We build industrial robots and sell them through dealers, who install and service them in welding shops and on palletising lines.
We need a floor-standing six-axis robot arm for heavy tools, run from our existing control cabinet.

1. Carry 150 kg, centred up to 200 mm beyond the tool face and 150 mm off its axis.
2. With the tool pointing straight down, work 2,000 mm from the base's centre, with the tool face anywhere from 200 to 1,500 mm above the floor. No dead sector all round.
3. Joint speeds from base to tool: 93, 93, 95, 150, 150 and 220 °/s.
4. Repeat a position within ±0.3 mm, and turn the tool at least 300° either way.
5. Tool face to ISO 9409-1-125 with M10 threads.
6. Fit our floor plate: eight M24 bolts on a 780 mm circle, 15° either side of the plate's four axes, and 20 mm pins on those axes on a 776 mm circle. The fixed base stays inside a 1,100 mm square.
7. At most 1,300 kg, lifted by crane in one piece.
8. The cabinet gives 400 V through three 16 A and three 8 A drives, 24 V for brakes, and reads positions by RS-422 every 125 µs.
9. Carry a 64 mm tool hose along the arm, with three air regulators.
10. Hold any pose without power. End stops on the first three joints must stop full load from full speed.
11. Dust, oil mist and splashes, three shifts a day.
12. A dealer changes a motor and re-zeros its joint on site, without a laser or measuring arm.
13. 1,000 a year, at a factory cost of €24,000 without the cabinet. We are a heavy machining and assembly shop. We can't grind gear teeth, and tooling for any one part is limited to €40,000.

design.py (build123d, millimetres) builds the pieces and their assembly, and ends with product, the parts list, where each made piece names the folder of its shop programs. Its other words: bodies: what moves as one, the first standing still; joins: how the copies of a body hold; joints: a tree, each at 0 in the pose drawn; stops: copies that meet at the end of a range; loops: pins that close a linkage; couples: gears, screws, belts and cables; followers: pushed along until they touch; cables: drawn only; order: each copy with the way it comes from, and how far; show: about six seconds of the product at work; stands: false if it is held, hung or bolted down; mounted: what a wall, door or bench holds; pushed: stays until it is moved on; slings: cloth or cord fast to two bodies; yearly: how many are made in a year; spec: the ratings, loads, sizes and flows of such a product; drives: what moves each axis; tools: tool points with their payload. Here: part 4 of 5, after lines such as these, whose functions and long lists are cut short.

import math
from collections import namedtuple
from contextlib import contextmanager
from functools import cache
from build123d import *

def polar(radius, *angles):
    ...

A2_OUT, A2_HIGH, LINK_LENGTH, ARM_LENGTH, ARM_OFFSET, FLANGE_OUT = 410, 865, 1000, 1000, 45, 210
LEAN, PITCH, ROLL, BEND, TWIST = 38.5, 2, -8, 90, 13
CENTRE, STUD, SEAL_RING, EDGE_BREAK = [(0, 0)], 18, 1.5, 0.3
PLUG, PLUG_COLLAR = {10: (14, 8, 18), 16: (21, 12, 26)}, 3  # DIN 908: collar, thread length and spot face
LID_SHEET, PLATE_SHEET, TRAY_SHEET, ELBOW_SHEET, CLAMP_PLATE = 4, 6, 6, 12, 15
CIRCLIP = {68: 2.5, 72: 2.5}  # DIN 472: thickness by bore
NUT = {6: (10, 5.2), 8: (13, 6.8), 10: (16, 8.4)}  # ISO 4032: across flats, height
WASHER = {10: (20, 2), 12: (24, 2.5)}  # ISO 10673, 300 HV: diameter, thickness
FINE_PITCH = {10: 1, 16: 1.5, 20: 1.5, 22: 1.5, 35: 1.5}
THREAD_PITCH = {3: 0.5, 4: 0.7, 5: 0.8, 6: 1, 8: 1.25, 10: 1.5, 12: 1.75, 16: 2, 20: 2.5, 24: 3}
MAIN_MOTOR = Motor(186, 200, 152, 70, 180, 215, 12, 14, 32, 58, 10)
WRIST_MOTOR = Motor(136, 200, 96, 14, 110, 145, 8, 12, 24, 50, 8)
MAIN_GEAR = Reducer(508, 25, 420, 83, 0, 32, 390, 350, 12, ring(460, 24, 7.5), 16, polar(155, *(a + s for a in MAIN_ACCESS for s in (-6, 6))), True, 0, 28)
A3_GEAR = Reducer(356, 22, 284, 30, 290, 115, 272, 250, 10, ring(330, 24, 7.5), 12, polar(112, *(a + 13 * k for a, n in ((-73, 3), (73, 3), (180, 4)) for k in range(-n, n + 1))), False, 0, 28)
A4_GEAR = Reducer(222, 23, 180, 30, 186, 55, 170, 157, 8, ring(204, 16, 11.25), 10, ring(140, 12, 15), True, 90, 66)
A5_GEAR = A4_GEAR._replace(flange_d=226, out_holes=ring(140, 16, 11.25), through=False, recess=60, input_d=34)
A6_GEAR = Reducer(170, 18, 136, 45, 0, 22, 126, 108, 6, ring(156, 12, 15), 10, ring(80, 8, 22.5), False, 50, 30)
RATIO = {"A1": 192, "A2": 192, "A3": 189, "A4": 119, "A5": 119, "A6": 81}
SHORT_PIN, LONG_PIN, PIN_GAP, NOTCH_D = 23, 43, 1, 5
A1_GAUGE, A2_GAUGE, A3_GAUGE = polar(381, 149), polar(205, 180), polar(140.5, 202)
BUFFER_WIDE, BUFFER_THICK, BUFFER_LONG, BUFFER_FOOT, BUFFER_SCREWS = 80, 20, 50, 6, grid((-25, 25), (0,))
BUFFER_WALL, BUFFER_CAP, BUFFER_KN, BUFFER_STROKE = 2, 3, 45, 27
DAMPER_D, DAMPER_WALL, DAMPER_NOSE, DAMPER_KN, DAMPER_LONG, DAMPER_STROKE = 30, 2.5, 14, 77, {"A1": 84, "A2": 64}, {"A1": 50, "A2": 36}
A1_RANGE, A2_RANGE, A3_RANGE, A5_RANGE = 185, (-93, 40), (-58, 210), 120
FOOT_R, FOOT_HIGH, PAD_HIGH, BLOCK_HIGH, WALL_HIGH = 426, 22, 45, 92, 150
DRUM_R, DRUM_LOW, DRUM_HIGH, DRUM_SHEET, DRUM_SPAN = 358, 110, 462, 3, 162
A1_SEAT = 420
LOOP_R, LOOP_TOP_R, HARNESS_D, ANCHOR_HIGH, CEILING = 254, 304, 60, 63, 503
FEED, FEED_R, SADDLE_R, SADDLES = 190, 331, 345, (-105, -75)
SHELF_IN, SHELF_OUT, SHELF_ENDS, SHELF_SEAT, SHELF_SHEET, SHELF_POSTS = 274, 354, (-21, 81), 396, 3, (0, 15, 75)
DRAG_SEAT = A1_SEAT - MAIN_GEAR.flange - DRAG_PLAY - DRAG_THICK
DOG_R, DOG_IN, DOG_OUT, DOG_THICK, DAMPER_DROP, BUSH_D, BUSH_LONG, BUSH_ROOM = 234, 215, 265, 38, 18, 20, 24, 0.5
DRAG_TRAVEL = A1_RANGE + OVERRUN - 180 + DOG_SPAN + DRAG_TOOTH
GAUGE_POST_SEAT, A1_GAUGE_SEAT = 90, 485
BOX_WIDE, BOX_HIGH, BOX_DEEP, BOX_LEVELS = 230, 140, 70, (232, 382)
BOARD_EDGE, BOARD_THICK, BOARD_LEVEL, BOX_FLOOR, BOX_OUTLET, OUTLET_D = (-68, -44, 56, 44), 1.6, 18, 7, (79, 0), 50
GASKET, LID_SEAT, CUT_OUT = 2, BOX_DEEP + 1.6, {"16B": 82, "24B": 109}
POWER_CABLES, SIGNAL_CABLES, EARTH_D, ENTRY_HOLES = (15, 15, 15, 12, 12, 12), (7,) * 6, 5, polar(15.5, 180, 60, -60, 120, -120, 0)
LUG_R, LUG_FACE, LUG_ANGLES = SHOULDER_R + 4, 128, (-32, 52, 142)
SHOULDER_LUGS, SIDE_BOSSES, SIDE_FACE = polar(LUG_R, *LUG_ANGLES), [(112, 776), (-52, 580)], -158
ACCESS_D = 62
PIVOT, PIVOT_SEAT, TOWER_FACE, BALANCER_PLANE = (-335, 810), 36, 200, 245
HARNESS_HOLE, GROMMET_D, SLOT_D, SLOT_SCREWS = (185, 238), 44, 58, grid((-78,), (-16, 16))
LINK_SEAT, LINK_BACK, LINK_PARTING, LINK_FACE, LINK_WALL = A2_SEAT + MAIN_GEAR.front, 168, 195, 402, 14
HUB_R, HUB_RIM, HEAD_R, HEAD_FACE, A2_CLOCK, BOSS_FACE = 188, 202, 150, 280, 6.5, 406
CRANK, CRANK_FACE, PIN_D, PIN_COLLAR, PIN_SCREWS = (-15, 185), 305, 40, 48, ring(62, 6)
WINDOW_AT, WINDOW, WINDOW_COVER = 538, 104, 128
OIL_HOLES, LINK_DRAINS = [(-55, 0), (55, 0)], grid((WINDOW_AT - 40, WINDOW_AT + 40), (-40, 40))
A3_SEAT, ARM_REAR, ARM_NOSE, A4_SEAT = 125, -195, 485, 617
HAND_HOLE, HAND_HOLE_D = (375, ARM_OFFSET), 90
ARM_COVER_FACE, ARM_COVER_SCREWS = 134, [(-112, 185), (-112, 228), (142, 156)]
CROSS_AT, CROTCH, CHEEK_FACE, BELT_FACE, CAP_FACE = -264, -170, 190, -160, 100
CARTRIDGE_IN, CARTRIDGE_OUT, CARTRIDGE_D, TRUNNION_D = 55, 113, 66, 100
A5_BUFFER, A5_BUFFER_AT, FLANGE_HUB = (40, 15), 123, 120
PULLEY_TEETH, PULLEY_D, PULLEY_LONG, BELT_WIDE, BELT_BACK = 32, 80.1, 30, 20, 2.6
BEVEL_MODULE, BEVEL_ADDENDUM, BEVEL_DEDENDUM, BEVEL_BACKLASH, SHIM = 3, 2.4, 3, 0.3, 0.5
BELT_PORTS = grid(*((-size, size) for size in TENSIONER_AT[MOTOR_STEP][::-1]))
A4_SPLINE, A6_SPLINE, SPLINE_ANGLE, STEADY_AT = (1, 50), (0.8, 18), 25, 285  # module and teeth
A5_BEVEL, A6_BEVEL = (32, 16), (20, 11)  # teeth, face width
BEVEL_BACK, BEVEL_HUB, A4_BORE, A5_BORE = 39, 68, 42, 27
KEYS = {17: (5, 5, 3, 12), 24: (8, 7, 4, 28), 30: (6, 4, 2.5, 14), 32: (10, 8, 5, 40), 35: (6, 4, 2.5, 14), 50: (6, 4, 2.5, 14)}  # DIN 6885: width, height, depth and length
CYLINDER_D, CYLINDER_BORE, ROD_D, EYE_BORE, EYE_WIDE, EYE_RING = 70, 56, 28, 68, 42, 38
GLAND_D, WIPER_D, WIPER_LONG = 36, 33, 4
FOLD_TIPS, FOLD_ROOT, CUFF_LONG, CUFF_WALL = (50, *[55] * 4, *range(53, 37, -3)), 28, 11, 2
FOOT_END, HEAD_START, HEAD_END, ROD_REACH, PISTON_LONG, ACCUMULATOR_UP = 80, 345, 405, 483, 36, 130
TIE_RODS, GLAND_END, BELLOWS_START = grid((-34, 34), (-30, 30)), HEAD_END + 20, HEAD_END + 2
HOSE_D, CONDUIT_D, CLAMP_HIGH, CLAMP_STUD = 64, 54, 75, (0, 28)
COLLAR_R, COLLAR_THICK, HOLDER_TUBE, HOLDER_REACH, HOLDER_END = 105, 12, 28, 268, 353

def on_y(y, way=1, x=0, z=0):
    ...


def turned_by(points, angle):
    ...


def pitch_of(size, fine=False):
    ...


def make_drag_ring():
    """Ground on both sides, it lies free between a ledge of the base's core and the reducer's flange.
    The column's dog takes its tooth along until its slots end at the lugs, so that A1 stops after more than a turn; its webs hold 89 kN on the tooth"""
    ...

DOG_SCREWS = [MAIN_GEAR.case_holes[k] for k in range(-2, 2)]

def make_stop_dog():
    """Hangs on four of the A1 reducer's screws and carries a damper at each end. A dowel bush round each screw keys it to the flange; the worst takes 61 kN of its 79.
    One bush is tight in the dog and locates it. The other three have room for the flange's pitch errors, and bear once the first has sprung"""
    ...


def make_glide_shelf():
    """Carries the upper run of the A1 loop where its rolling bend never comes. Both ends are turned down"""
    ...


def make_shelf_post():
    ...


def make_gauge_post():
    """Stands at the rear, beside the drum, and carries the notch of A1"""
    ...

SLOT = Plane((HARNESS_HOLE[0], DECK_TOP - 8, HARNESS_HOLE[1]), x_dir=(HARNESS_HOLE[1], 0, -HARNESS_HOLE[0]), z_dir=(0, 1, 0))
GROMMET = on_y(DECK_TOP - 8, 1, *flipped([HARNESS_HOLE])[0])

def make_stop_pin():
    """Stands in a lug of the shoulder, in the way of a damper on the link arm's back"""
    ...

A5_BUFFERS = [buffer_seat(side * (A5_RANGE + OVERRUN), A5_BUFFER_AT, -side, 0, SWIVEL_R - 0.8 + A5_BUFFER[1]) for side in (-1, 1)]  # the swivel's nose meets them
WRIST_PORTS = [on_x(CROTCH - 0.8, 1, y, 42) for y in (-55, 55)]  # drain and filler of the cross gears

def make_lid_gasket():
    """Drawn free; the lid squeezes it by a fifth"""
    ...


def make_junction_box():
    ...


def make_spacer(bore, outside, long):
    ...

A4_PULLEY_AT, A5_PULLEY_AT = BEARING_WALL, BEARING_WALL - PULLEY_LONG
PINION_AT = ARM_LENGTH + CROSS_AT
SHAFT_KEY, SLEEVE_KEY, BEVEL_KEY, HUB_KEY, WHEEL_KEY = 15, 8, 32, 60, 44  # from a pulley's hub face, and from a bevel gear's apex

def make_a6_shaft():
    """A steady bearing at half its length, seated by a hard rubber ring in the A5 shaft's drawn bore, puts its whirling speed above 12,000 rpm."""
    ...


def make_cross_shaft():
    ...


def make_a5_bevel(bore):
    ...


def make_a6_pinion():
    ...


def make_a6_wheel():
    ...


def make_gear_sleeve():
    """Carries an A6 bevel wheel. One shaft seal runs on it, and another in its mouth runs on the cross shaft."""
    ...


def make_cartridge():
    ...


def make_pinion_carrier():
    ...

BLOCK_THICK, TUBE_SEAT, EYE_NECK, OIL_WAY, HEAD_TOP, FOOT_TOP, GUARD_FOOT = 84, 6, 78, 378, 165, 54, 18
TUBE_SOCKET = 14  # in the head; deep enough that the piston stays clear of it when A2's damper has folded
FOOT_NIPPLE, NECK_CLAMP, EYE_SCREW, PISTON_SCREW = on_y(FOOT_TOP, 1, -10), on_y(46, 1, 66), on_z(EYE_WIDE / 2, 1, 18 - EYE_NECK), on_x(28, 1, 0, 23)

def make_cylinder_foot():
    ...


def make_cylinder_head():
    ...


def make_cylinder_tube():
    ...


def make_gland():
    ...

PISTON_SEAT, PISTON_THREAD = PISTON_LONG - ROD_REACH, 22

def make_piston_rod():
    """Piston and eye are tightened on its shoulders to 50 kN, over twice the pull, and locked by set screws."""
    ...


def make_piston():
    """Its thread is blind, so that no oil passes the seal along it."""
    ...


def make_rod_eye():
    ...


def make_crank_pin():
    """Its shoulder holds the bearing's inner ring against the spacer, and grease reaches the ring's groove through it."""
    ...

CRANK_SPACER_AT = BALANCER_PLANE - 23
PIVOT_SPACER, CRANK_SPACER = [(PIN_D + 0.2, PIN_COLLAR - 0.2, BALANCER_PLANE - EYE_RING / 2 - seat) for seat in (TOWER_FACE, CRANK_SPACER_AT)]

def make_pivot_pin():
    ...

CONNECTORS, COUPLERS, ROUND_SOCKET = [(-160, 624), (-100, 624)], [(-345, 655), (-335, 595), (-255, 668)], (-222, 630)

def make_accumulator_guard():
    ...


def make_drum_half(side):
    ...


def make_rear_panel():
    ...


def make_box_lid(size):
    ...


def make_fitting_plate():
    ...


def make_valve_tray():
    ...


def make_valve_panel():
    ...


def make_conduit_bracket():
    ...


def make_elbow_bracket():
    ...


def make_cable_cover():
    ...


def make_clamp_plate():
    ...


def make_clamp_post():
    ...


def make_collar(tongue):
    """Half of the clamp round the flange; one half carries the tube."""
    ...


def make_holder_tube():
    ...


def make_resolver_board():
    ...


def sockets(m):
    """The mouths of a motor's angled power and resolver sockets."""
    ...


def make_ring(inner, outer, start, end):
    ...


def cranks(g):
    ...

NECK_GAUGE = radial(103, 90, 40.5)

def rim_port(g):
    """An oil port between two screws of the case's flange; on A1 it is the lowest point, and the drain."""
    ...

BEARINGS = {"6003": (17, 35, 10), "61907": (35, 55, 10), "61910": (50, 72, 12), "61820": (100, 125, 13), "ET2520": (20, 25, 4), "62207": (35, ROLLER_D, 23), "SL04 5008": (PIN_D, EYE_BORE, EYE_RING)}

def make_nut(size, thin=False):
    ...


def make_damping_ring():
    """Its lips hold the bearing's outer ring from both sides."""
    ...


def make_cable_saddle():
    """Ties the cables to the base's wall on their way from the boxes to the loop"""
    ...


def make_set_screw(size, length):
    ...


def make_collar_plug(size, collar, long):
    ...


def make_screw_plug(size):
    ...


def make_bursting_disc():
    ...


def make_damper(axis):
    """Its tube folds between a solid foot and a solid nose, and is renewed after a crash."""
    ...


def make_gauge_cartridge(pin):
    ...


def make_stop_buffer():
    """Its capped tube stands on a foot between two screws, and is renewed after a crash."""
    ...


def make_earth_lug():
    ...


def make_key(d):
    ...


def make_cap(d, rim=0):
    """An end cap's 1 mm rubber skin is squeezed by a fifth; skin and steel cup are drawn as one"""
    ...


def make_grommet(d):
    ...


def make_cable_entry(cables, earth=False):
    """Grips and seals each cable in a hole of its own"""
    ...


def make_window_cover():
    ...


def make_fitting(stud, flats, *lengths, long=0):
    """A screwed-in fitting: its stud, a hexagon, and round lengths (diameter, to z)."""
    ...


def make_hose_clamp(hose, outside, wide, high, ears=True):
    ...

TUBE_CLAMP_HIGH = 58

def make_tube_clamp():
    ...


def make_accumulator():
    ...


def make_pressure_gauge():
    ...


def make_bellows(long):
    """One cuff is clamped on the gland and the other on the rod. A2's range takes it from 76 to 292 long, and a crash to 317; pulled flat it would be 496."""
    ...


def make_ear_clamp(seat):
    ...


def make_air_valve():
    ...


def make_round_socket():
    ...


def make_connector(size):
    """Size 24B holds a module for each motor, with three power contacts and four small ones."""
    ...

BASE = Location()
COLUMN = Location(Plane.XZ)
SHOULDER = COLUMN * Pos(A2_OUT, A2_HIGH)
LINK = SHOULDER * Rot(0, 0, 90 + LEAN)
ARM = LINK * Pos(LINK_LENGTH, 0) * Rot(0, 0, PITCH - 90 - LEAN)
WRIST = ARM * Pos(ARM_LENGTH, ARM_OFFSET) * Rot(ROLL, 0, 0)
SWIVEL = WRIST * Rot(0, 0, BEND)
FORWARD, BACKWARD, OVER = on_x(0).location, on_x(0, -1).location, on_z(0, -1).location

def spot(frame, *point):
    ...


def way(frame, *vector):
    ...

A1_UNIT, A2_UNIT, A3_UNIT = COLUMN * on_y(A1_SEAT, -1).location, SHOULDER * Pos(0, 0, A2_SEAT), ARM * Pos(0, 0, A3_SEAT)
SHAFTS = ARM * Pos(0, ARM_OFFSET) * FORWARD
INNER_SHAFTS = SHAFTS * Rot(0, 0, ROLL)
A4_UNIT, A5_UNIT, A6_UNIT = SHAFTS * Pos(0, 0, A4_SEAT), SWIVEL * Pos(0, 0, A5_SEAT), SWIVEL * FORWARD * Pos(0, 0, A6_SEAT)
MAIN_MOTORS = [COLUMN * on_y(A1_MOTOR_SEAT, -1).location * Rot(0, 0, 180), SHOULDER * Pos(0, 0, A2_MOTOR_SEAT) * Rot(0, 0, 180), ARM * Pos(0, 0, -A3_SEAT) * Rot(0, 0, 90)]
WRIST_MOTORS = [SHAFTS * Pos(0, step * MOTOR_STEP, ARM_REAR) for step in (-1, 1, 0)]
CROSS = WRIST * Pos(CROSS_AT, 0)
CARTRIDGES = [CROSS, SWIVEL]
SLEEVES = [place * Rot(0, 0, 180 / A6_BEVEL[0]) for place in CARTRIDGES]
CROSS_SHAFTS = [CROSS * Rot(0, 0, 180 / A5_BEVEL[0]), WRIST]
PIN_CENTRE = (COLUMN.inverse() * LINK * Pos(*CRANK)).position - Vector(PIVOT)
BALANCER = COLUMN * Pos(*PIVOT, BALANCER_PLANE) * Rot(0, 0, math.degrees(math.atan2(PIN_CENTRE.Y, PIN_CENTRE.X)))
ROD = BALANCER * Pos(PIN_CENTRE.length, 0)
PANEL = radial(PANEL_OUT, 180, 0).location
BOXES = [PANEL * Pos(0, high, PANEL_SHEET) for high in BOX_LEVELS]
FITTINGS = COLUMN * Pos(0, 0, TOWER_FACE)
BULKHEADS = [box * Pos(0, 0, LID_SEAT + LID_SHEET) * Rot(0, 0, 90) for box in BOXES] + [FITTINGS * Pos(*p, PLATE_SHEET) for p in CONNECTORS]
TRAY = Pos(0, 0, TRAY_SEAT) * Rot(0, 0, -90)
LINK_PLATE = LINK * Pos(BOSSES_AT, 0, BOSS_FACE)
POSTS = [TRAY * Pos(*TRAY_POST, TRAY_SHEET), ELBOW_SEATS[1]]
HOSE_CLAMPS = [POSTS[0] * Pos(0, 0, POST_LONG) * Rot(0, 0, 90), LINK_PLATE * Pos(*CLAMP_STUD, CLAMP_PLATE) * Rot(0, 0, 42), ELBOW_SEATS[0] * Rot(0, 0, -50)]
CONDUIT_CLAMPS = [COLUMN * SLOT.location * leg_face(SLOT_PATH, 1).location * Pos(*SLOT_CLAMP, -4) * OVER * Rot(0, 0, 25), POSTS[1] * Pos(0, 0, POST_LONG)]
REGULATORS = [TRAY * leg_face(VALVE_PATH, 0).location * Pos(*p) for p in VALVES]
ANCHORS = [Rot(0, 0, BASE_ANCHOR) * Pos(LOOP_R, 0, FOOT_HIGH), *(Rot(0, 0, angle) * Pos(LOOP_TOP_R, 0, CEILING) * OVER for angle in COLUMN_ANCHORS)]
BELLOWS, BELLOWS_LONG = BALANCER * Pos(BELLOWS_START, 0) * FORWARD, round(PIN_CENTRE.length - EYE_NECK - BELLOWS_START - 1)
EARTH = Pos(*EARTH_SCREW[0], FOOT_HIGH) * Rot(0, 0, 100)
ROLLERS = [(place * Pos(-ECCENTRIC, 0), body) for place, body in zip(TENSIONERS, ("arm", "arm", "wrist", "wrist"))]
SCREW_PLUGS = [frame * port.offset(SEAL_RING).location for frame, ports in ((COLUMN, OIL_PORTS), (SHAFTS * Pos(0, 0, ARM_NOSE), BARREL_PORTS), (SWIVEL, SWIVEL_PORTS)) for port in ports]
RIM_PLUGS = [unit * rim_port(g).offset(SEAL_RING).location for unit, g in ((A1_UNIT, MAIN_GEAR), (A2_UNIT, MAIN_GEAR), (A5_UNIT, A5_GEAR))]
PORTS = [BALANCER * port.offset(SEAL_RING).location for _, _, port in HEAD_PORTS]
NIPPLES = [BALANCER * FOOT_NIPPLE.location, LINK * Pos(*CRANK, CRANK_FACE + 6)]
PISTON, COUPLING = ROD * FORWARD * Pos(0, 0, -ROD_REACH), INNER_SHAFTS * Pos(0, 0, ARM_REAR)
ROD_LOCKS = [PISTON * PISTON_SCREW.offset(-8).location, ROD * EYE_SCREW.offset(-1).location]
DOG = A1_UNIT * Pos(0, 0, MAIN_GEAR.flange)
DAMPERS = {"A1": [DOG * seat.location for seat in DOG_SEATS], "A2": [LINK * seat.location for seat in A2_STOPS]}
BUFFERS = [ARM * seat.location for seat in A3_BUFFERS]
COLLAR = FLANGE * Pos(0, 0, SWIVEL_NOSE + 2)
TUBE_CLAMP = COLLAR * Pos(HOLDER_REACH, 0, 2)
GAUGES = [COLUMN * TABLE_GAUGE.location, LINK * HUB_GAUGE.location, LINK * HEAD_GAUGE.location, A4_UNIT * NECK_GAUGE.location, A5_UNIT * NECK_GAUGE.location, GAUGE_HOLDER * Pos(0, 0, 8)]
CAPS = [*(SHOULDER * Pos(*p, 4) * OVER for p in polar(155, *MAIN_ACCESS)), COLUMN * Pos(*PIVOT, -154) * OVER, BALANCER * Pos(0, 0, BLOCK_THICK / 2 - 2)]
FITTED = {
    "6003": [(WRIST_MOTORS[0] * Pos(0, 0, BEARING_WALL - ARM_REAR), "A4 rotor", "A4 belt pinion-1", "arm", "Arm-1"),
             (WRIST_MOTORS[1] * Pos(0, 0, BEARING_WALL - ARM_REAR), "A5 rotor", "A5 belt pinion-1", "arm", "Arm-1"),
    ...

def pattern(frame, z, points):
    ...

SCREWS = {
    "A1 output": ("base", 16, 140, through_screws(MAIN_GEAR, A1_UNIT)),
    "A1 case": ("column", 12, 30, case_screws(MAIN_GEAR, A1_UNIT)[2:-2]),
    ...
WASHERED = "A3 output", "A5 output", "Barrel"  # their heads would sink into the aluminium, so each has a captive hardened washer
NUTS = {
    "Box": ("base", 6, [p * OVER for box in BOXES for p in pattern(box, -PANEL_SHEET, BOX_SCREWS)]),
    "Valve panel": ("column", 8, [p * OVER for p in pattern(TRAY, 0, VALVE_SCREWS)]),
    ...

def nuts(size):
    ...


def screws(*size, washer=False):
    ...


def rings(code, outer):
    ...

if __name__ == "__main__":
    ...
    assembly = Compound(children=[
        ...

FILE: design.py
        INNER_SHAFTS * make_a6_shaft(),  # A6 shaft-1
        *[place * make_cross_shaft() for place in CROSS_SHAFTS],  # Cross shaft
        CROSS * FORWARD * make_a5_bevel(35),  # A5 bevel pinion-1
        CROSS_SHAFTS[0] * OVER * make_a5_bevel(17),  # A5 bevel wheel-1
        *[place * make_a6_pinion() for place in (CROSS * FORWARD, SWIVEL * BACKWARD)],  # A6 bevel pinion
        *[place * make_a6_wheel() for place in SLEEVES],  # A6 bevel wheel
        *[place * make_gear_sleeve() for place in SLEEVES],  # Gear sleeve
        *[place * Pos(0, 0, 12 - BEVEL_HUB) * make_ring(50.1, 62, 0, SHIM) for place in (CROSS * FORWARD, CROSS * OVER)],  # Shim 50
        *[place * Pos(0, 0, -CARTRIDGE_IN) * make_ring(35.1, 45, 0, SHIM) for place in SLEEVES],  # Shim 35
        *[place * Pos(0, 0, -BEVEL_BACK) * make_ring(17.1, 24, 0, SHIM) for place in (CROSS * FORWARD, SWIVEL * BACKWARD)],  # Shim 17
        *[place * make_cartridge() for place in CARTRIDGES],  # Bearing cartridge
        CROSS * FORWARD * make_pinion_carrier(),  # Pinion carrier-1
        SHAFTS * Pos(0, 0, A4_PULLEY_AT - SLEEVE_KEY) * make_key(50),  # A4 key-1
        *[place * Pos(0, 0, -CARTRIDGE_OUT - SLEEVE_KEY) * make_key(35) for place in SLEEVES],  # Sleeve key
        *[INNER_SHAFTS * Pos(0, 0, z) * make_key(35) for z in (A5_PULLEY_AT - SLEEVE_KEY, PINION_AT - HUB_KEY)],  # Sleeve key
        *[place * Pos(0, 0, -WHEEL_KEY) * make_key(30) for place in SLEEVES],  # Wheel key
        *[place * Pos(0, 0, z) * make_key(17) for z in (HUB_KEY, -CARTRIDGE_OUT - PULLEY_LONG - SHAFT_KEY) for place in CROSS_SHAFTS],  # Shaft key
        INNER_SHAFTS * Pos(0, 0, PINION_AT - BEVEL_KEY) * make_key(17),  # Shaft key-5
        SWIVEL * BACKWARD * Pos(0, 0, -BEVEL_KEY) * make_key(17),  # Shaft key-6
        *rings("6003", False),  # Inner ring 6003
        *rings("6003", True),  # Outer ring 6003
        *rings("61907", False),  # Inner ring 61907
        *rings("61907", True),  # Outer ring 61907
        *rings("61910", False),  # Inner ring 61910
        *rings("61910", True),  # Outer ring 61910
        *rings("61820", False),  # Inner ring 61820
        *rings("61820", True),  # Outer ring 61820
        *rings("ET2520", False),  # Inner ring ET2520
        *rings("ET2520", True),  # Outer ring ET2520
        SHAFTS * Pos(0, 0, STEADY_AT) * make_damping_ring(),  # Damping ring-1
        *rings("62207", False),  # Inner ring 62207
        *rings("62207", True),  # Outer ring 62207
        *rings("SL04 5008", False),  # Inner ring SL04 5008
        *rings("SL04 5008", True),  # Outer ring SL04 5008
        BALANCER * make_cylinder_foot(),  # Cylinder foot-1
        BALANCER * FORWARD * make_cylinder_tube(),  # Cylinder tube-1
        BALANCER * make_cylinder_head(),  # Cylinder head-1
        BALANCER * FORWARD * make_gland(),  # Gland-1
        BALANCER * FORWARD * Pos(0, 0, HEAD_START + TUBE_SOCKET) * make_ring(ROD_D - 0.06, 41.5, 0, 10),  # Rod seal-1
        BALANCER * FORWARD * Pos(0, 0, HEAD_START + TUBE_SOCKET) * make_ring(CYLINDER_BORE + 1, CYLINDER_D - 0.2, -1, 0),  # Tube gasket-1
        *[BALANCER * Pos(HEAD_END + 11, *p) * FORWARD * make_ring(0, 10, -352, 0) for p in TIE_RODS],  # Tie rod
        *[BALANCER * Pos(HEAD_END, *p) * FORWARD * make_nut(10) for p in TIE_RODS],  # Tie rod nut
        PORTS[0] * make_accumulator(),  # Accumulator-1
        BALANCER * NECK_CLAMP.location * make_hose_clamp(27, 44, 14, ACCUMULATOR_UP - NECK_CLAMP.origin.Y),  # Neck clamp-1
        PORTS[0] * make_ring(22.7, 30, -SEAL_RING, 0),  # Sealing ring M22-1
        *[place * make_ring(16.7, 24, -SEAL_RING, 0) for place in SCREW_PLUGS + PORTS[1:3]],  # Sealing ring M16
        *[place * make_ring(10.7, 16, -SEAL_RING, 0) for place in RIM_PLUGS + PORTS[3:]],  # Sealing ring M10
        *[place * make_fitting(10, 11, (5, 10), (6.5, 13), long=6) for place in NIPPLES],  # Grease nipple
        BALANCER * on_y(0).location * make_accumulator_guard(),  # Accumulator guard-1
        PORTS[1] * make_screw_plug(16),  # Oil way plug-1
        *[place * make_screw_plug(16) for place in SCREW_PLUGS],  # Screw plug
        *[place * make_screw_plug(10) for place in RIM_PLUGS],  # Rim plug
        *[place * OVER * make_collar_plug(20, 24, 9) for place in pattern(SHAFTS, ARM_REAR, BELT_PORTS)],  # Blanking plug
        PORTS[2] * make_bursting_disc(),  # Bursting disc-1
        PORTS[3] * Rot(0, 0, -10) * make_pressure_gauge(),  # Pressure gauge-1
        *[place * make_fitting(10, 17, (12, 18), (16, 32)) for place in PORTS[4:]],  # Charging valve
        BALANCER * Pos(56, 0, BLOCK_THICK / 2) * make_fitting(10, 22, (14, 9)),  # Breather-1
        BALANCER * FORWARD * make_ring(ROD_D - 0.06, WIPER_D + 0.4, GLAND_END - WIPER_LONG, GLAND_END),  # Rod wiper-1
        BELLOWS * make_bellows(BELLOWS_LONG),  # Bellows-1
        BELLOWS * make_ear_clamp(GLAND_D),  # Gland cuff clamp-1
        BELLOWS * Pos(0, 0, BELLOWS_LONG - CUFF_LONG) * make_ear_clamp(ROD_D),  # Rod cuff clamp-1
        ROD * FORWARD * make_piston_rod(),  # Piston rod-1
        PISTON * make_piston(),  # Piston-1
        PISTON * make_ring(44.6, CYLINDER_BORE, 7, 15),  # Piston seal-1
        *[place * make_set_screw(6, 10) for place in ROD_LOCKS],  # Set screw M6x10
        ROD * make_rod_eye(),  # Rod eye-1
        LINK * Pos(*CRANK) * make_crank_pin(),  # Crank pin-1
        LINK * Pos(*CRANK, CRANK_SPACER_AT) * make_spacer(*CRANK_SPACER),  # Crank spacer-1
        COLUMN * Pos(*PIVOT) * make_pivot_pin(),  # Pivot pin-1
        COLUMN * Pos(*PIVOT, TOWER_FACE) * make_spacer(*PIVOT_SPACER),  # Pivot spacer-1
        *[place * make_shelf_post() for place in pattern(BASE, WALL_HIGH, polar(SADDLE_R, *SHELF_POSTS))],  # Shelf post
        Pos(0, 0, SHELF_SEAT) * make_glide_shelf(),  # Glide shelf-1
        *[place * Rot(0, 0, 90) * make_hose_clamp(HARNESS_D, 76, 28, ANCHOR_HIGH, False) for place in ANCHORS],  # Harness clamp
        *[Rot(0, 0, angle) * Pos(SADDLE_R, 0, WALL_HIGH) * Rot(0, 0, 90) * make_cable_saddle() for angle in SADDLES],  # Cable saddle
        EARTH * make_earth_lug(),  # Earth lug-1
        Pos(0, 0, DRUM_LOW) * Rot(0, 0, 0.2) * make_drum_half(1),  # Left drum half-1
        Pos(0, 0, DRUM_LOW) * Rot(0, 0, -DRUM_SPAN) * make_drum_half(-1),  # Right drum half-1
        PANEL * make_rear_panel(),  # Rear panel-1
        *[box * make_junction_box() for box in BOXES],  # Junction box
        *[box * Pos(0, 0, BOX_DEEP) * make_lid_gasket() for box in BOXES],  # Lid gasket
        BOXES[0] * Pos(0, 0, LID_SEAT) * make_box_lid("24B"),  # Motor box lid-1
        BOXES[1] * Pos(0, 0, LID_SEAT) * make_box_lid("16B"),  # Box lid-1
        BOXES[1] * Pos(0, 0, BOARD_LEVEL) * make_resolver_board(),  # Resolver board-1
        BULKHEADS[0] * make_connector("24B"),  # Motor connector-1
        *[place * make_connector("16B") for place in BULKHEADS[1:]],  # Connector
        FITTINGS * make_fitting_plate(),  # Fitting plate-1
        *[FITTINGS * Pos(*p, PLATE_SHEET) * make_fitting(10, 24, (20, 22), (25, 42), long=STUD) for p in COUPLERS],  # Air coupler
        FITTINGS * Pos(*ROUND_SOCKET, PLATE_SHEET) * make_round_socket(),  # Round socket-1
        TRAY * make_valve_tray(),  # Valve tray-1
        TRAY * make_valve_panel(),  # Valve panel-1
        *[place * make_air_valve() for place in REGULATORS],  # Air regulator
        COLUMN * GROMMET.location * make_grommet(GROMMET_D),  # Grommet-1
        COLUMN * SLOT.location * make_grommet(SLOT_D),  # Harness grommet-1
        BOXES[0] * Pos(*BOX_OUTLET, BOX_FLOOR + 2) * make_cable_entry(POWER_CABLES, True),  # Power cable gland-1
        BOXES[1] * Pos(*BOX_OUTLET, BOX_FLOOR + 2) * make_cable_entry(SIGNAL_CABLES),  # Signal cable gland-1
        COLUMN * SLOT.location * make_conduit_bracket(),  # Conduit bracket-1
        ARM * make_elbow_bracket(),  # Elbow bracket-1
        ARM * Pos(0, 0, ARM_COVER_FACE) * make_cable_cover(),  # Cable cover-1
        LINK_PLATE * make_clamp_plate(),  # Clamp plate-1
        *[place * make_clamp_post() for place in POSTS],  # Clamp post
        *[place * make_hose_clamp(HOSE_D, 108, 40, CLAMP_HIGH) for place in HOSE_CLAMPS],  # Hose clamp
        HOSE_CLAMPS[2] * Pos(0, 0, -ELBOW_SHEET) * OVER * make_nut(10, True),  # Thin nut M10-1
        *[place * make_hose_clamp(CONDUIT_D, 76, 28, 48) for place in CONDUIT_CLAMPS],  # Conduit clamp
        COLLAR * make_collar(True),  # Holder collar-1
        COLLAR * Rot(0, 0, 180) * make_collar(False),  # Collar cap-1
        COLLAR * Pos(0, 0, 2) * FORWARD * make_holder_tube(),  # Holder tube-1
        COLLAR * Pos(HOLDER_END, 0, 2) * FORWARD * make_cap(HOLDER_TUBE - 5, HOLDER_TUBE),  # Tube plug-1
        TUBE_CLAMP * make_tube_clamp(),  # Tube clamp-1
        TUBE_CLAMP * Pos(0, 0, TUBE_CLAMP_HIGH) * make_hose_clamp(100, 150, 44, 78),  # Hose ring-1
        *[place * make_gauge_cartridge(SHORT_PIN) for place in GAUGES[:1] + GAUGES[3:5]],  # Gauge cartridge
        *[place * make_gauge_cartridge(LONG_PIN) for place in GAUGES[1:3] + GAUGES[5:]],  # Long gauge cartridge
        Pos(*A1_GAUGE[0], GAUGE_POST_SEAT) * make_gauge_post(),  # Gauge post-1
        Pos(0, 0, DRAG_SEAT) * make_drag_ring(),  # Drag ring-1
        DOG * make_stop_dog(),  # Stop dog-1
        *[SHOULDER * Pos(*p, LUG_FACE) * make_stop_pin() for p in SHOULDER_LUGS[::2]],  # Stop pin
        *[place * make_ring(BUSH_D - 4, BUSH_D, -BUSH_LONG / 2, BUSH_LONG / 2) for place in pattern(DOG, 0.5, DOG_SCREWS)],  # Dowel bush
        *[place * make_damper("A1") for place in DAMPERS["A1"]],  # A1 damper
        *[place * make_damper("A2") for place in DAMPERS["A2"]],  # A2 damper
        *[place * make_stop_buffer() for place in BUFFERS],  # Stop buffer
        *[WRIST * seat.location * make_fitting(8, 0, A5_BUFFER) for seat in A5_BUFFERS],  # Wrist buffer
        *[LINK * Pos(LINK_LENGTH + x, y, HEAD_FACE - 10) * make_fitting(8, 14, (10, 7)) for x, y in OIL_HOLES],  # Oil plug
        *[WRIST * port.location * make_fitting(8, 14, (10, 7)) for port in WRIST_PORTS],  # Oil plug
        *[place * make_cap(ACCESS_D) for place in CAPS],  # Sealing cap
        CROSS * Pos(0, 0, CAP_FACE) * make_cap(72, 78),  # Wrist cap-1
        ARM * Pos(*HAND_HOLE, -110) * OVER * make_cap(HAND_HOLE_D, 104),  # Arm cap-1
        LINK * Pos(WINDOW_AT, 0, LINK_FACE) * make_window_cover(),  # Link arm cover-1
        *screws(3, 8),  # Screw M3x8
        *screws(4, 10),  # Screw M4x10
        *screws(4, 12),  # Screw M4x12
        *screws(5, 16),  # Screw M5x16
        *screws(5, 25),  # Screw M5x25
        *screws(6, 12),  # Screw M6x12
        *screws(6, 16),  # Screw M6x16
        *screws(6, 20),  # Screw M6x20
        *screws(6, 25),  # Screw M6x25
        *screws(6, 30),  # Screw M6x30
        *screws(8, 16),  # Screw M8x16
        *screws(8, 20),  # Screw M8x20
        *screws(8, 25),  # Screw M8x25
        *screws(8, 40),  # Screw M8x40
        *screws(8, 55),  # Screw M8x55
        *screws(8, 110),  # Screw M8x110
        *screws(10, 20),  # Screw M10x20
        *screws(10, 25),  # Screw M10x25
        *screws(10, 30),  # Screw M10x30
        *screws(10, 40),  # Screw M10x40
        *screws(10, 100),  # Screw M10x100
        *screws(12, 30),  # Screw M12x30
        *screws(12, 80),  # Screw M12x80
        *screws(16, 140),  # Screw M16x140
        *screws(10, 35, washer=True),  # Washer screw M10x35
        *screws(10, 55, washer=True),  # Washer screw M10x55
        *screws(12, 60, washer=True),  # Washer screw M12x60
        *nuts(6),  # Nut M6
        *nuts(8),  # Nut M8
        *nuts(10),  # Nut M10
    ])


# ---- Pieces

ORANGE, BLACK, BLUED, BRIGHT, ZINC, PLASTIC, RUBBER = "#f26a1b paint", "black paint", "blackened steel", "steel", "zinc steel", "black plastic", "black rubber"
IRON, CAST_ALLOY, BAR_ALLOY, BRONZE = "ductile iron", "aluminium A356", "aluminium 6061-T6", "phosphor bronze"
MILD, S355, C45, TEMPERED, CASE = "mild steel S235", "structural steel S355", "steel C45", "alloy steel 42CrMo4", "case-hardening steel 16MnCr5"

# The foundry solution-treats the links' A356 castings and ages them to T6; that is ordered with the casting and has no step of its own
MADE = {
    (IRON, ORANGE): ["Base frame", "Rotating column"],
    (CAST_ALLOY, ORANGE): ["Link arm", "Arm", "Wrist body", "Belt cover", "Swivel housing"],
    (CAST_ALLOY, BLACK): ["Junction box"],
    (BAR_ALLOY, ORANGE): ["Barrel", "Centre cover"],
    (TEMPERED, BLUED): ["Tool flange", "Crank pin", "Pivot pin", "Rod eye", "Drag ring"],
    (TEMPERED, ORANGE): ["Stop pin"],
    (TEMPERED, "chrome"): ["Piston rod"],
    (C45, BLUED): ["Flange insert"],
    (C45, BRIGHT): ["A4 shaft", "A5 shaft", "A6 shaft", "Cross shaft", "Coupling", "A4 belt pinion", "A5 belt pinion", "A4 pulley", "A5 pulley", "Sleeve pulley", "Shaft pulley",
                    "A5 input pulley", "A6 input pulley", "Eccentric", "Pivot spacer", "Crank spacer", "Bearing cartridge", "Pinion carrier"],
    (IRON, BRIGHT): ["Piston"],
    (CASE, BRIGHT): ["Gear sleeve"],
    (S355, BLUED): ["Stop dog"],
    ("rubber NBR", RUBBER): ["Lid gasket"],
    (C45, BLACK): ["Cylinder foot", "Cylinder head", "Cylinder tube"],
    (BRONZE, "bronze"): ["Gland"],
    (MILD, BLACK): ["Left drum half", "Right drum half", "Accumulator guard", "Box lid", "Motor box lid", "Valve panel"],
    (MILD, ORANGE): ["Rear panel", "Fitting plate", "Gauge holder", "Gauge post", "Clamp post"],
    (S355, ORANGE): ["Conduit bracket", "Elbow bracket", "Cable cover"],
    (MILD, "dark grey paint"): ["Valve tray"],
    (MILD, ZINC): ["Clamp plate", "Holder tube", "Glide shelf", "Shelf post"],
    (S355, ZINC): ["Holder collar", "Collar cap"],
    ("FR4", "green plastic"): ["Resolver board"],
}
pieces = {name: {"folder": name.lower().replace(" ", "_"), "material": material, "finish": finish} for (material, finish), names in MADE.items() for name in names}


def thread(d, start, end, male=False, at=CENTRE, frame=BASE, pitch=None):
    return [{"male": male, "d": d, "pitch": pitch or THREAD_PITCH[d], "from": spot(frame, *p, start), "to": spot(frame, *p, end)} for p in at]


def stud(d, long=0, fine=False):
    return thread(d, 0, -(long or d), True, pitch=pitch_of(d, fine))


def buy(name, what, finish, grams, threads=None, material="steel"):
    pieces[name] = {"bought": what, "finish": finish, "material": material, "grams": grams, **({"threads": threads} if threads else {})}


def screw_name(role):
    return "{} M{}x{}".format("Washer screw" if role in WASHERED else "Screw", *SCREWS[role][1:3])


pieces["Piston rod"]["threads"] = thread(20, PISTON_SEAT - PISTON_THREAD, PISTON_SEAT - 3, True, pitch=1.5) + thread(20, 30 - EYE_NECK, 3 - EYE_NECK, True, pitch=1.5)
pieces["Piston"]["threads"] = thread(20, PISTON_LONG, PISTON_LONG - PISTON_THREAD - 2.5, pitch=1.5)
pieces["Rod eye"]["threads"] = thread(20, -EYE_NECK, 32 - EYE_NECK, frame=FORWARD, pitch=1.5)
pieces["Gauge post"]["threads"] = thread(12, -16, -3.5, True)
pieces["Base frame"]["threads"] = thread(12, GAUGE_POST_SEAT, GAUGE_POST_SEAT - 17, at=A1_GAUGE)

# Reducers: axes, rated N m, and grams of case, output, disc, bearing, seal, input and crank
for name, g, axes, torque, grams in (("Main", MAIN_GEAR, ("A1", "A2"), 4900, (26000, 38000, 10000, 2500, 150, 950, 1400)), ("A3", A3_GEAR, ("A3",), 3600, (10000, 19000, 5500, 1200, 70, 1150, 800)),
                                     ("A4", A4_GEAR, ("A4",), 1100, (3500, 3900, 850, 290, 20, 1850)), ("A5", A5_GEAR, ("A5",), 1100, (3600, 4200, 950, 290, 20, 330)),
                                     ("A6", A6_GEAR, ("A6",), 600, (1900, 2100, 550, 230, 20, 550))):
    what = f"cycloidal reducer {g.flange_d} mm, {torque} N m, {RATIO[axes[0]]}:1, with main bearings and seal"
    ports = thread(8, 0, -9, frame=NECK_GAUGE.location) * (g in (A4_GEAR, A5_GEAR)) + thread(10, 0, -9, frame=rim_port(g).location, pitch=FINE_PITCH[10]) * (g in (MAIN_GEAR, A5_GEAR))
    buy(f"{name} reducer case", what, ORANGE if g.neck else BLUED, grams[0], ports)
    buy(f"{name} reducer output", what, BLUED, grams[1], not g.through and thread(g.out_screw, g.front, g.front - 2 * g.out_screw - 2, at=g.out_holes))
    buy(f"{name} reducer disc", what, BRIGHT, grams[2])
    buy(f"{name} reducer bearing", what, BRIGHT, grams[3])
    buy(f"{name} reducer seal", what, RUBBER, grams[4], material="rubber NBR")
    for axis in axes:
        buy(f"{axis} reducer input", what, BRIGHT, grams[5])
    if cranks(g):
        buy(f"{name} reducer crank", what, BRIGHT, grams[6])

# Servomotors: rating, and grams of housing, stator, rotor, brake, resolver and bearing
for name, m, rating, grams in (("Main", MAIN_MOTOR, "6 kW, 26 N m at standstill, brake 40 N m", (7000, 9500, 5200, 2200, 200, 300)), ("Wrist", WRIST_MOTOR, "2.5 kW, 10 N m at standstill, brake 20 N m", (3200, 4800, 2700, 1100, 150, 150))):
    what = f"AC servomotor 400 V, {rating}, 3000 rpm, with 24 V brake, shaft seal, resolver and thermistor"
    buy(f"{name} motor housing", what, BLACK, grams[0], [t for mouth in sockets(m) for t in thread(23, 10, 0, True, frame=mouth.location, pitch=1)], "aluminium")
    for part, finish, mass in zip(("stator", "rotor", "brake", "resolver", "bearing"), ("copper", BRIGHT, BLUED, "copper", BRIGHT), grams[1:]):
        buy(f"{name} motor {part}", what, finish, mass, part == "rotor" and thread(8, m.shaft_length, m.shaft_length - 19))

for code, grams in (("6003", 40), ("61907", 80), ("61910", 140), ("61820", 310), ("ET2520", 3), ("62207", 400), ("SL04 5008", 550)):
    for side in ("Inner", "Outer"):
        buy(f"{side} ring {code}", f"sealed cylindrical roller bearing {code}-PP" if "SL" in code else "sealed ball bearing {}, {} x {} x {}, clearance C3".format(code, *BEARINGS[code]), BRIGHT, grams // 2)

# The bevel gears run at up to 15 m/s, which takes ground flanks. A shim behind each, chosen from 0.3 to 0.7, sets the mesh.
for name, (teeth, _), bore, grams in (("A5 bevel pinion", A5_BEVEL, 35, 650), ("A5 bevel wheel", A5_BEVEL, 17, 820), ("A6 bevel pinion", A6_BEVEL, 17, 170), ("A6 bevel wheel", A6_BEVEL, 30, 260)):
    buy(name, f"ground Zerol mitre gear, module {BEVEL_MODULE}, {teeth} teeth, case-hardened, DIN 3965 grade 6, keyed bore {bore}", BRIGHT, grams, material=CASE)
for bore, outside in ((17, 24), (35, 45), (50, 62)):
    buy(f"Shim {bore}", f"shim ring DIN 988 {bore} x {outside} x {SHIM}", BRIGHT, bore // 12)

for role, row in SCREWS.items():
    size, length = row[1:3]
    finish = ORANGE if role in ("A3 case", "A3 output", "A4 case", "A5 case", "A5 output", "Centre cover", "Crank pin", "Lid", "Elbow bracket") else BLUED
    if role in WASHERED:
        buy(screw_name(role), f"socket cap screw M{size} x {length}, 10.9, with captive hardened washer", finish, round(size**2 * (length + 2.5 * size) / 165), stud(size, length - WASHER[size][1]))
    else:
        pieces[screw_name(role)] = {"bought": f"ISO4762 M{size}x{length}", "finish": finish}
for size in NUT:
    pieces[f"Nut M{size}"] = {"bought": f"ISO4032 M{size}", "finish": ZINC}
for name, size, finish, grams in (("Screw plug", 16, ORANGE, 22), ("Rim plug", 10, ORANGE, 7), ("Oil way plug", 16, BLUED, 22)):
    buy(name, f"screw plug with collar DIN 908 M{size} x {FINE_PITCH[size]}", finish, grams, stud(size, PLUG[size][1], True))
buy("Blanking plug", "blanking plug M20 x 1.5 with sealing lip", PLASTIC, 4, stud(20, 9, True), "PA6")
for length in (6, 10):
    pieces[f"Set screw M6x{length}"] = {"bought": f"ISO4026 M6x{length}", "finish": BLUED}
pieces["Thin nut M10"] = {"bought": "ISO4035 M10", "finish": ZINC}
pieces["Tie rod nut"] = {"bought": "ISO4032 M10", "finish": BLUED}
buy("Tie rod", "stud bolt M10 x 352, 10.9", BLUED, 215, thread(10, 0, -30, True) + thread(10, -352, -330, True))
buy("Motor plug", "keyed motor plug M23", "nickel", 110, thread(23, 0, 10, pitch=1), "brass")
buy("Arm belt", "toothed belt HTD 600-8M-20", RUBBER, 65, material="rubber CR")
buy("Wrist belt", "toothed belt HTD 816-8M-20", RUBBER, 90, material="rubber CR")
for name, d in (("A4 key", 50), ("Sleeve key", 35), ("Wheel key", 30), ("Shaft key", 17)):
    buy(name, "parallel key DIN 6885 {0} x {1} x {3}, for a {4} shaft".format(*KEYS[d], d), BRIGHT, 2)
buy("Rod seal", "hydraulic rod seal 28 x 40 x 10, 400 bar", RUBBER, 8, material="rubber NBR")
buy("Piston seal", "hydraulic piston seal 56 x 46 x 8, 400 bar", RUBBER, 8, material="rubber NBR")
buy("Tube gasket", "copper sealing ring 57 x 70 x 1", "copper", 11, material="copper")
buy("Accumulator", "hydraulic diaphragm accumulator 2.8 L, 250 bar, port M22 x 1.5", BLACK, 8200, stud(22, 20, True))
buy("Neck clamp", "split pipe clamp 28 on a foot with M10 stud", BLACK, 190, stud(10, STUD))
buy("Bursting disc", "bursting disc plug M16 x 1.5, opens at 200 bar", ZINC, 55, stud(16, 12, True))
buy("Pressure gauge", "pressure gauge 63 mm, 250 bar, on an M10 x 1 stud elbow", "stainless steel", 320, stud(10, fine=True))
buy("Charging valve", "hydraulic test coupling M10 x 1, 400 bar, with cap", ZINC, 45, stud(10, fine=True))
for size in (10, 16, 22):
    buy(f"Sealing ring M{size}", f"bonded sealing washer M{size}, steel with NBR lip, 400 bar", ZINC, size // 6)
buy("Grease nipple", "grease nipple DIN 71412 A M10 x 1", ZINC, 8, stud(10, 6, True))
buy("Lock nut", "self-locking slotted shaft nut M35 x 1.5", ZINC, 60, thread(35, 0, 8, pitch=1.5))
buy("Breather", "sintered breather M10", "brass", 25, stud(10), "brass")
buy("Bellows", "vented rod bellows 110, cuffs 36 and 28, 11 folds, 65 closed and 380 open", RUBBER, 190, material="rubber NBR")
buy("Rod wiper", f"rod wiper {ROD_D} x {WIPER_D} x {WIPER_LONG}", RUBBER, 2, material="rubber NBR")
for name, seat in (("Gland", GLAND_D), ("Rod", ROD_D)):
    buy(f"{name} cuff clamp", f"stepless ear clamp {seat + 2 * CUFF_WALL} x 7", "stainless steel", 6, material="stainless steel 304")
buy("Connector", "bulkhead connector, size 16B, with gasket, 16 contacts and earth, 500 V 16 A", "aluminium", 190, material="aluminium")
buy("Motor connector", "bulkhead connector, size 24B, with gasket, earth and six modules of 3 x 40 A and 4 x 10 A, 830 V", "aluminium", 320, material="aluminium")
buy("Air coupler", "quick air coupler M10", "brass", 110, stud(10, STUD), "brass")
buy("Round socket", "round three-pole panel socket for the tool's supply, M10 gland stud", PLASTIC, 90, stud(10, STUD), "PA6")
buy("Air regulator", "air filter regulator with gauge, 10 bar", "dark grey paint", 520, stud(10, STUD), "aluminium")
buy("Hose clamp", "split hose clamp 64 with M10 stud", PLASTIC, 330, stud(10, STUD), "PA6")
buy("Conduit clamp", "split conduit clamp 54 with M10 stud", PLASTIC, 110, stud(10, STUD), "PA6")
buy("Harness clamp", f"split conduit clamp {HARNESS_D} with M10 stud", PLASTIC, 110, stud(10, STUD), "PA6")
buy("Cable saddle", "cable saddle with tie and M6 stud", PLASTIC, 12, stud(6, 9), "PA6")
buy("Roller spacer", "spacer sleeve 9 x 24 x 30", ZINC, 92)
buy("Wave spring", "wave spring washer for a 72 bearing, 4.5 free, 500 N at 1.5", BLUED, 5, material="spring steel")
buy("Earth lug", "ring terminal 6 mm2, M8", "tin", 4, material="copper")
buy("A3 shaft seal", "rotary shaft seal DIN 3760 28 x 47 x 7", RUBBER, 14, material="rubber NBR")
buy("A4 shaft seal", "rotary shaft seal DIN 3760 65 x 90 x 10", RUBBER, 60, material="rubber FKM")
for name, size, grams in (("A5 shaft seal", "38 x 50 x 7", 12), ("Sleeve seal", "35 x 50 x 7", 14), ("Inner shaft seal", "20 x 28 x 4", 3)):
    buy(name, f"rotary shaft seal {size}", RUBBER, grams, material="rubber FKM")
for bore, thick in CIRCLIP.items():
    buy(f"Circlip {bore}", f"circlip DIN 472 {bore} x {thick}", BLUED, bore // 4, material="spring steel")
buy("Damping ring", "rubber bearing seating ring 25 x 27 x 4, 90 Shore A", RUBBER, 1, material="rubber NBR")
buy("Tube plug", "rubber tube end plug 28", RUBBER, 5, material="rubber EPDM")
buy("Hose ring", "hose guide ring 100 with M10 stud", PLASTIC, 520, stud(10, STUD), "PA6")
buy("Tube clamp", "tube clamp 28 with M10 foot", "aluminium", 480, thread(10, TUBE_CLAMP_HIGH, TUBE_CLAMP_HIGH - STUD - 3), "aluminium")
for name, pin in (("Gauge cartridge", SHORT_PIN), ("Long gauge cartridge", LONG_PIN)):
    buy(name, f"zeroing gauge cartridge M8 with cap and sealed, sprung pin of {pin}", ZINC, 36, stud(8))
buy("Stop buffer", f"one-shot crash buffer {BUFFER_WIDE} x {BUFFER_THICK} x {BUFFER_LONG}, steel crush tube {BUFFER_THICK} x {BUFFER_WALL} on a foot, {BUFFER_KN} kN over {BUFFER_STROKE} mm, {BUFFER_KN * BUFFER_STROKE} J", BLUED, 110)
for axis, long in DAMPER_LONG.items():
    buy(f"{axis} damper", f"one-shot crash damper {DAMPER_D} x {long} with M8 stud, steel crush tube {DAMPER_D} x {DAMPER_WALL}, {DAMPER_KN} kN over {DAMPER_STROKE[axis]} mm, {DAMPER_KN * DAMPER_STROKE[axis]} J",
        BLUED, round(2.3 * long), stud(8))
buy("Dowel bush", f"spring dowel bush ISO 13337 {BUSH_D} x {BUSH_LONG}", BLUED, 21, material="spring steel")  # its slit is left off
buy("Wrist buffer", "stop buffer 40 x 15 with M8 stud", RUBBER, 60, stud(8), "TPU")
buy("Oil plug", "magnetic oil plug M8", BLUED, 12, stud(8))
for name, cables in (("Power", "3 x 15, 3 x 12 and 5"), ("Signal", "6 x 7")):
    buy(f"{name} cable gland", f"multi-cable entry gland 50 with strain relief, IP65, for {cables} mm", RUBBER, 35, material="rubber NBR")
for name, d in (("Grommet", GROMMET_D), ("Harness grommet", SLOT_D)):
    buy(name, f"cable grommet {d} x {d - 9}", RUBBER, d // 3, material="rubber EPDM")
for name, d, finish in (("Sealing cap", ACCESS_D, RUBBER), ("Wrist cap", 72, RUBBER), ("Arm cap", HAND_HOLE_D, ORANGE)):
    buy(name, f"end cap {d} x 8, rubber on a steel cup", finish, d // 3, material="rubber NBR")
buy("Link arm cover", "square blanking grommet 104", RUBBER, 100, material="rubber EPDM")


def copies(name, *numbers):
    return [f"{name}-{k}" for k in numbers or (1,)]


def singles(*names):
    return [f"{name}-1" for name in names]


def nth(name, k, count):
    return copies(name, *range((k - 1) * count + 1, k * count + 1))


def screw_copies(role):
    roles = [other for other, row in SCREWS.items() if screw_name(other) == screw_name(role) for _ in row[3]]
    return [f"{screw_name(role)}-{k}" for k, other in enumerate(roles, 1) if other == role]


def nut_copies(role):
    size = NUTS[role][1]
    roles = [other for other, row in NUTS.items() if row[1] == size for _ in row[2]]
    return [f"Nut M{size}-{k}" for k, other in enumerate(roles, 1) if other == role]


def case_side(name, k=1):
    return [f"{name} reducer case-{k}", f"{name} reducer seal-{k}", *nth(f"{name} reducer bearing", k, 2)]


def output_side(name, k=1):
    return [f"{name} reducer output-{k}", *nth(f"{name} reducer disc", k, 2), *nth(f"{name} reducer crank", k, 3) * (name in ("Main", "A3"))]


def stator_side(name, k):
    return [f"{name} motor {part}-{k}" for part in ("housing", "stator", "brake", "resolver")] + nth(f"{name} motor bearing", k, 2)


def bearing(code, k):
    return [f"Inner ring {code}-{k}", f"Outer ring {code}-{k}"]


def sealed(plug, *numbers):
    return [name for k in numbers for name in (f"Sealing ring M{10 if plug == 'Rim plug' else 16}-{k}", f"{plug}-{k}")]


# ---- Bodies and joins

bodies = {
    "base": ["Base frame-1", "Earth lug-1", "Harness clamp-1", "Gauge post-1", "Glide shelf-1", *nth("Shelf post", 1, 3), *copies("Cable saddle", 1, 2), *output_side("Main", 1)],
    "column": [*singles("Rotating column", "Pivot pin", "Pivot spacer", "Fitting plate", "Valve tray", "Valve panel", "Conduit bracket", "Grommet", "Clamp post", "Hose clamp", "Conduit clamp"),
               *case_side("Main", 1), *case_side("Main", 2), *stator_side("Main", 1), *stator_side("Main", 2), *nth("Motor plug", 1, 4), *copies("Connector", 2, 3),
               *nth("Air coupler", 1, 3), "Round socket-1", *nth("Air regulator", 1, 3), "Gauge cartridge-1", *nth("Sealing cap", 1, 9),
               "Harness grommet-1", *copies("Harness clamp", 2, 3, 4, 5), *sealed("Screw plug", 1, 2, 3, 4), *sealed("Rim plug", 1, 2),
               "Stop dog-1", *nth("Dowel bush", 1, 4), *copies("A1 damper", 1, 2), *copies("Stop pin", 1, 2)],
    "drag ring": ["Drag ring-1"],
    "link arm": [*singles("Link arm", "Link arm cover", "Crank pin", "Crank spacer", "Clamp plate"), "Hose clamp-2", *copies("Oil plug", 1, 2), *output_side("Main", 2), *output_side("A3"),
                 "Grease nipple-2", *copies("Long gauge cartridge", 1, 2), *copies("A2 damper", 1, 2)],
    "arm": [*singles("Arm", "Barrel", "Arm cap", "Elbow bracket", "Cable cover"), "Clamp post-2", "Hose clamp-3", "Conduit clamp-2", *copies("Arm belt", 1, 2),
            *case_side("A3"), *case_side("A4"), *stator_side("Main", 3), *(part for k in (1, 2, 3) for part in stator_side("Wrist", k)),
            *copies("Motor plug", *range(5, 13)), "Gauge cartridge-2", *copies("Stop buffer", 1, 2), "Thin nut M10-1",
            *singles("A3 shaft seal", "A4 shaft seal", "Wave spring", "Roller spacer"), *copies("Eccentric", 1, 2), *sealed("Screw plug", 5, 6), *nth("Blanking plug", 1, 4)],
    "wrist": [*singles("Wrist body", "Belt cover", "Centre cover", "Wrist cap", "Bearing cartridge", "Pinion carrier"), *copies("Oil plug", 3, 4), *copies("Wrist belt", 1, 2), *output_side("A4"), *output_side("A5"),
              "Circlip 72-1", "Roller spacer-2", *copies("Eccentric", 3, 4), "Sleeve seal-1", *copies("Wrist buffer", 1, 2)],
    "swivel": [*singles("Swivel housing", "Gauge holder"), "Bearing cartridge-2", *case_side("A5"), *case_side("A6"), "Gauge cartridge-3", "Long gauge cartridge-3", "Sleeve seal-2", *sealed("Rim plug", 3), *sealed("Screw plug", 7, 8)],
    "flange": [*singles("Tool flange", "Flange insert", "Holder collar", "Collar cap", "Holder tube", "Tube plug", "Tube clamp", "Hose ring"), *output_side("A6")],
    "cylinder": [*singles("Cylinder foot", "Cylinder tube", "Cylinder head", "Gland", "Rod seal", "Tube gasket", "Accumulator", "Accumulator guard", "Oil way plug", "Pressure gauge", "Breather"),
                 *nth("Tie rod", 1, 4), *nth("Tie rod nut", 1, 4), *copies("Charging valve", 1, 2), "Sealing cap-10", *nth("Sealing ring M10", 2, 3), *copies("Sealing ring M16", 9, 10),
                 *singles("Circlip 68", "Neck clamp", "Sealing ring M22", "Grease nipple", "Bursting disc", "Rod wiper", "Gland cuff clamp")],
    "rod": singles("Piston rod", "Piston", "Piston seal", "Rod eye", "Bellows", "Rod cuff clamp") + copies("Set screw M6x10", 1, 2),
    **{f"A{k} rotor": [f"Main motor rotor-{k}", f"A{k} reducer input-1"] for k in (1, 2, 3)},
    "A4 shaft": singles("A4 shaft", "A4 pulley", "A4 reducer input", "A4 key", "A5 shaft seal"),
    "A4 rotor": ["Wrist motor rotor-1", "A4 belt pinion-1"],
    "A5 input": ["Cross shaft-2", "A5 input pulley-1", "A5 reducer input-1", *copies("Shaft key", 2, 4)],
    "A5 cross shaft": [*singles("Cross shaft", "Shaft pulley", "A5 bevel wheel"), "Shim 50-2", *copies("Shaft key", 1, 3)],
    "A5 shaft": [*singles("A5 shaft", "A5 bevel pinion", "A5 pulley", "Lock nut", "Shim 50", "Damping ring"), "Inner shaft seal-3", *copies("Sleeve key", 3, 4)],
    "A5 rotor": ["Wrist motor rotor-2", "A5 belt pinion-1"],
    "A6 input": ["A6 reducer input-1", "A6 bevel pinion-2", "Shaft key-6", "Shim 17-2"],
    **{body: [pulley, *(f"{name}-{k}" for name in ("Gear sleeve", "A6 bevel wheel", "Sleeve key", "Wheel key", "Shim 35", "Inner shaft seal"))]
       for k, body, pulley in ((2, "A6 sleeve", "A6 input pulley-1"), (1, "A6 cross sleeve", "Sleeve pulley-1"))},
    "A6 shaft": [*singles("A6 shaft", "A6 bevel pinion", "Coupling", "Set screw M6x6", "Shim 17"), "Wrist motor rotor-3", "Shaft key-5"],
    **{f"roller {k}": [] for k in (1, 2, 3, 4)},
}
pressed = [("A4 pulley-1", "A4 shaft-1"), ("A5 bevel pinion-1", "A5 shaft-1"), ("A5 bevel wheel-1", "Cross shaft-1"),
           ("A6 bevel pinion-1", "A6 shaft-1"), ("A6 bevel pinion-2", "A6 reducer input-1"), ("Pinion carrier-1", "Wrist body-1"),
           ("Sleeve pulley-1", "Gear sleeve-1"), ("A6 input pulley-1", "Gear sleeve-2"), ("Shaft pulley-1", "Cross shaft-1"), ("A5 input pulley-1", "Cross shaft-2"),
           ("Pivot pin-1", "Rotating column-1"), ("Gland-1", "Cylinder head-1"), ("Bellows-1", "Gland-1"), ("Rod seal-1", "Cylinder head-1"), ("Piston seal-1", "Piston-1"), ("Sealing cap-10", "Cylinder foot-1"),
           *((cap, "Rotating column-1") for cap in nth("Sealing cap", 1, 9) + singles("Grommet", "Harness grommet")), ("Power cable gland-1", "Junction box-1"), ("Signal cable gland-1", "Junction box-2"),
           ("Wrist cap-1", "Wrist body-1"), ("Arm cap-1", "Arm-1"), ("A3 shaft seal-1", "Arm-1"), ("A4 shaft seal-1", "Barrel-1"), ("Tube plug-1", "Holder tube-1"),
           ("Link arm cover-1", "Link arm-1"), ("A5 shaft seal-1", "A4 reducer input-1"), ("Inner shaft seal-3", "A5 shaft-1"), ("Inner ring 61820-1", "Bearing cartridge-2"), ("Damping ring-1", "A5 shaft-1"),
           ("Rod wiper-1", "Gland-1"), *((bush, "Main reducer case-1") for bush in nth("Dowel bush", 1, 4)), ("Dowel bush-2", "Stop dog-1")]
for k in (1, 2):
    pressed += [(f"A6 bevel wheel-{k}", f"Gear sleeve-{k}"), (f"Inner shaft seal-{k}", f"Gear sleeve-{k}"), (f"Sleeve seal-{k}", f"Bearing cartridge-{k}"), (f"Stop pin-{k}", "Rotating column-1")]
# Rings on these are located by a circlip, a shoulder, a nut or their other ring
SLIDING_SEATS = [*singles("Crank pin", "Cylinder foot", "Arm", "Wrist body", "Pinion carrier", "A5 shaft", "Damping ring"), *copies("Bearing cartridge", 1, 2), *copies("Cross shaft", 1, 2), None]
for code, rows in FITTED.items():
    for k, (_, *seats) in enumerate(rows, 1):
        for race, body, seat in zip(bearing(code, k), seats[::2], seats[1::2]):
            bodies[body].append(race)
            pressed += [(race, seat)] * (seat not in SLIDING_SEATS and race != "Inner ring 6003-3")
for role, row in SCREWS.items():
    bodies[row[0]] += screw_copies(role)
for role, row in NUTS.items():
    bodies[row[0]] += nut_copies(role)
joins = [[*pair, "press"] for pair in pressed] + [["Circlip 72-1", "Wrist body-1", "snap"], ["Circlip 68-1", "Cylinder foot-1", "snap"]]
joins += [["Holder tube-1", "Holder collar-1", "weld"], ["Holder collar-1", "Tool flange-1", "clamp"], ["Collar cap-1", "Tool flange-1", "clamp"], ["Tube clamp-1", "Holder tube-1", "clamp"]]
joins += [["Gland cuff clamp-1", "Bellows-1", "clamp"], ["Rod cuff clamp-1", "Bellows-1", "clamp"], ["Bellows-1", "Piston rod-1", "press"]]


# ---- Joints and drives


def hinge(name, on, moves, frame, *limits):
    return {"name": name, "type": "hinge", "on": on, "moves": moves, "at": spot(frame), "axis": way(frame, 0, 0, 1), **({"range": list(limits)} if limits else {})}


def rod_out(lean):
    """How far the counterbalance's rod has moved when the link arm leans back by that angle."""
    return round((Vector(A2_OUT, A2_HIGH) + Vector(turned_by([CRANK], 90 + lean)[0]) - Vector(PIVOT)).length - PIN_CENTRE.length, 1)


STROKE = [rod_out(lean) for lean in range(A2_RANGE[0], A2_RANGE[1] + 1)]
joints = [
    hinge("A1", "base", "column", BASE * Pos(0, 0, A1_SEAT), -A1_RANGE, A1_RANGE),
    hinge("A2", "column", "link arm", A2_UNIT, *(limit - LEAN for limit in A2_RANGE)),
    hinge("A3", "link arm", "arm", A3_UNIT, *(LEAN - PITCH + limit for limit in A3_RANGE)),
    hinge("A4", "arm", "wrist", A4_UNIT, -350 - ROLL, 350 - ROLL),
    hinge("A5", "wrist", "swivel", A5_UNIT, -A5_RANGE - BEND, A5_RANGE - BEND),
    hinge("A6", "swivel", "flange", A6_UNIT, -350 - TWIST, 350 - TWIST),
    hinge("drag ring", "base", "drag ring", BASE * Pos(0, 0, DRAG_SEAT), -DRAG_TRAVEL, DRAG_TRAVEL),
    hinge("cylinder", "column", "cylinder", BALANCER, -20, 25),
    {**hinge("rod", "cylinder", "rod", BALANCER * Pos(HEAD_END, 0) * FORWARD, min(STROKE) - 1, max(STROKE) + 1), "type": "slide"},
    *(hinge(body, on, body, frame) for body, on, frame in (
        ("A1 rotor", "column", MAIN_MOTORS[0]), ("A2 rotor", "column", MAIN_MOTORS[1]), ("A3 rotor", "arm", MAIN_MOTORS[2]),
        ("A4 shaft", "arm", SHAFTS), ("A4 rotor", "arm", WRIST_MOTORS[0]),
        ("A5 input", "swivel", SWIVEL), ("A5 cross shaft", "wrist", CROSS), ("A5 shaft", "wrist", CROSS * FORWARD), ("A5 rotor", "arm", WRIST_MOTORS[1]),
        ("A6 input", "swivel", SWIVEL * FORWARD), ("A6 sleeve", "swivel", SWIVEL), ("A6 cross sleeve", "wrist", CROSS), ("A6 shaft", "wrist", CROSS * FORWARD))),
    *(hinge(f"roller {k}", body, f"roller {k}", place * Pos(0, 0, 18) * OVER) for k, (place, body) in enumerate(ROLLERS, 1)),
]


def reduced(follows, axis, output, sense):
    return {"follows": follows, "drive": axis, "ratio": sense * RATIO[axis], "between": [f"{axis} reducer input-1", output], "unit": True}


def belted(follows, drive, belt, *pulleys):
    return {"follows": follows, "drive": drive, "between": list(pulleys), "belt": belt}


def geared(follows, drive, ratio, *gears):
    return {"follows": follows, "drive": drive, "ratio": ratio, "between": list(gears)}


# A turn of A4 also adds one turn to the A5 and A6 motors, and a turn of A5 one to its own and to A6's; the ratios leave that out
couples = [
    reduced("A1 rotor", "A1", "Main reducer output-1", 1), reduced("A2 rotor", "A2", "Main reducer output-2", 1), reduced("A3 rotor", "A3", "A3 reducer output-1", -1),
    reduced("A4 shaft", "A4", "A4 reducer output-1", -1),
    belted("A4 rotor", "A4 shaft", "Arm belt-1", "A4 belt pinion-1", "A4 pulley-1"),
    reduced("A5 input", "A5", "A5 reducer output-1", 1),
    belted("A5 cross shaft", "A5 input", "Wrist belt-2", "Shaft pulley-1", "A5 input pulley-1"),
    geared("A5 shaft", "A5 cross shaft", 1, "A5 bevel pinion-1", "A5 bevel wheel-1"),
    belted("A5 rotor", "A5 shaft", "Arm belt-2", "A5 belt pinion-1", "A5 pulley-1"),
    reduced("A6 input", "A6", "A6 reducer output-1", -1),
    geared("A6 sleeve", "A6 input", 1, "A6 bevel wheel-2", "A6 bevel pinion-2"),
    belted("A6 cross sleeve", "A6 sleeve", "Wrist belt-1", "Sleeve pulley-1", "A6 input pulley-1"),
    geared("A6 shaft", "A6 cross sleeve", -1, "A6 bevel pinion-1", "A6 bevel wheel-1"),
    *({**belted(f"roller {k}", drive, belt, f"Outer ring 62207-{k}", pulley), "crossed": True} for k, (drive, belt, pulley) in enumerate((
        ("A4 shaft", "Arm belt-1", "A4 pulley-1"), ("A5 rotor", "Arm belt-2", "A5 belt pinion-1"),
        ("A6 cross sleeve", "Wrist belt-1", "Sleeve pulley-1"), ("A5 cross shaft", "Wrist belt-2", "Shaft pulley-1")), 1)),  # on the belt's back, so they turn the other way
]
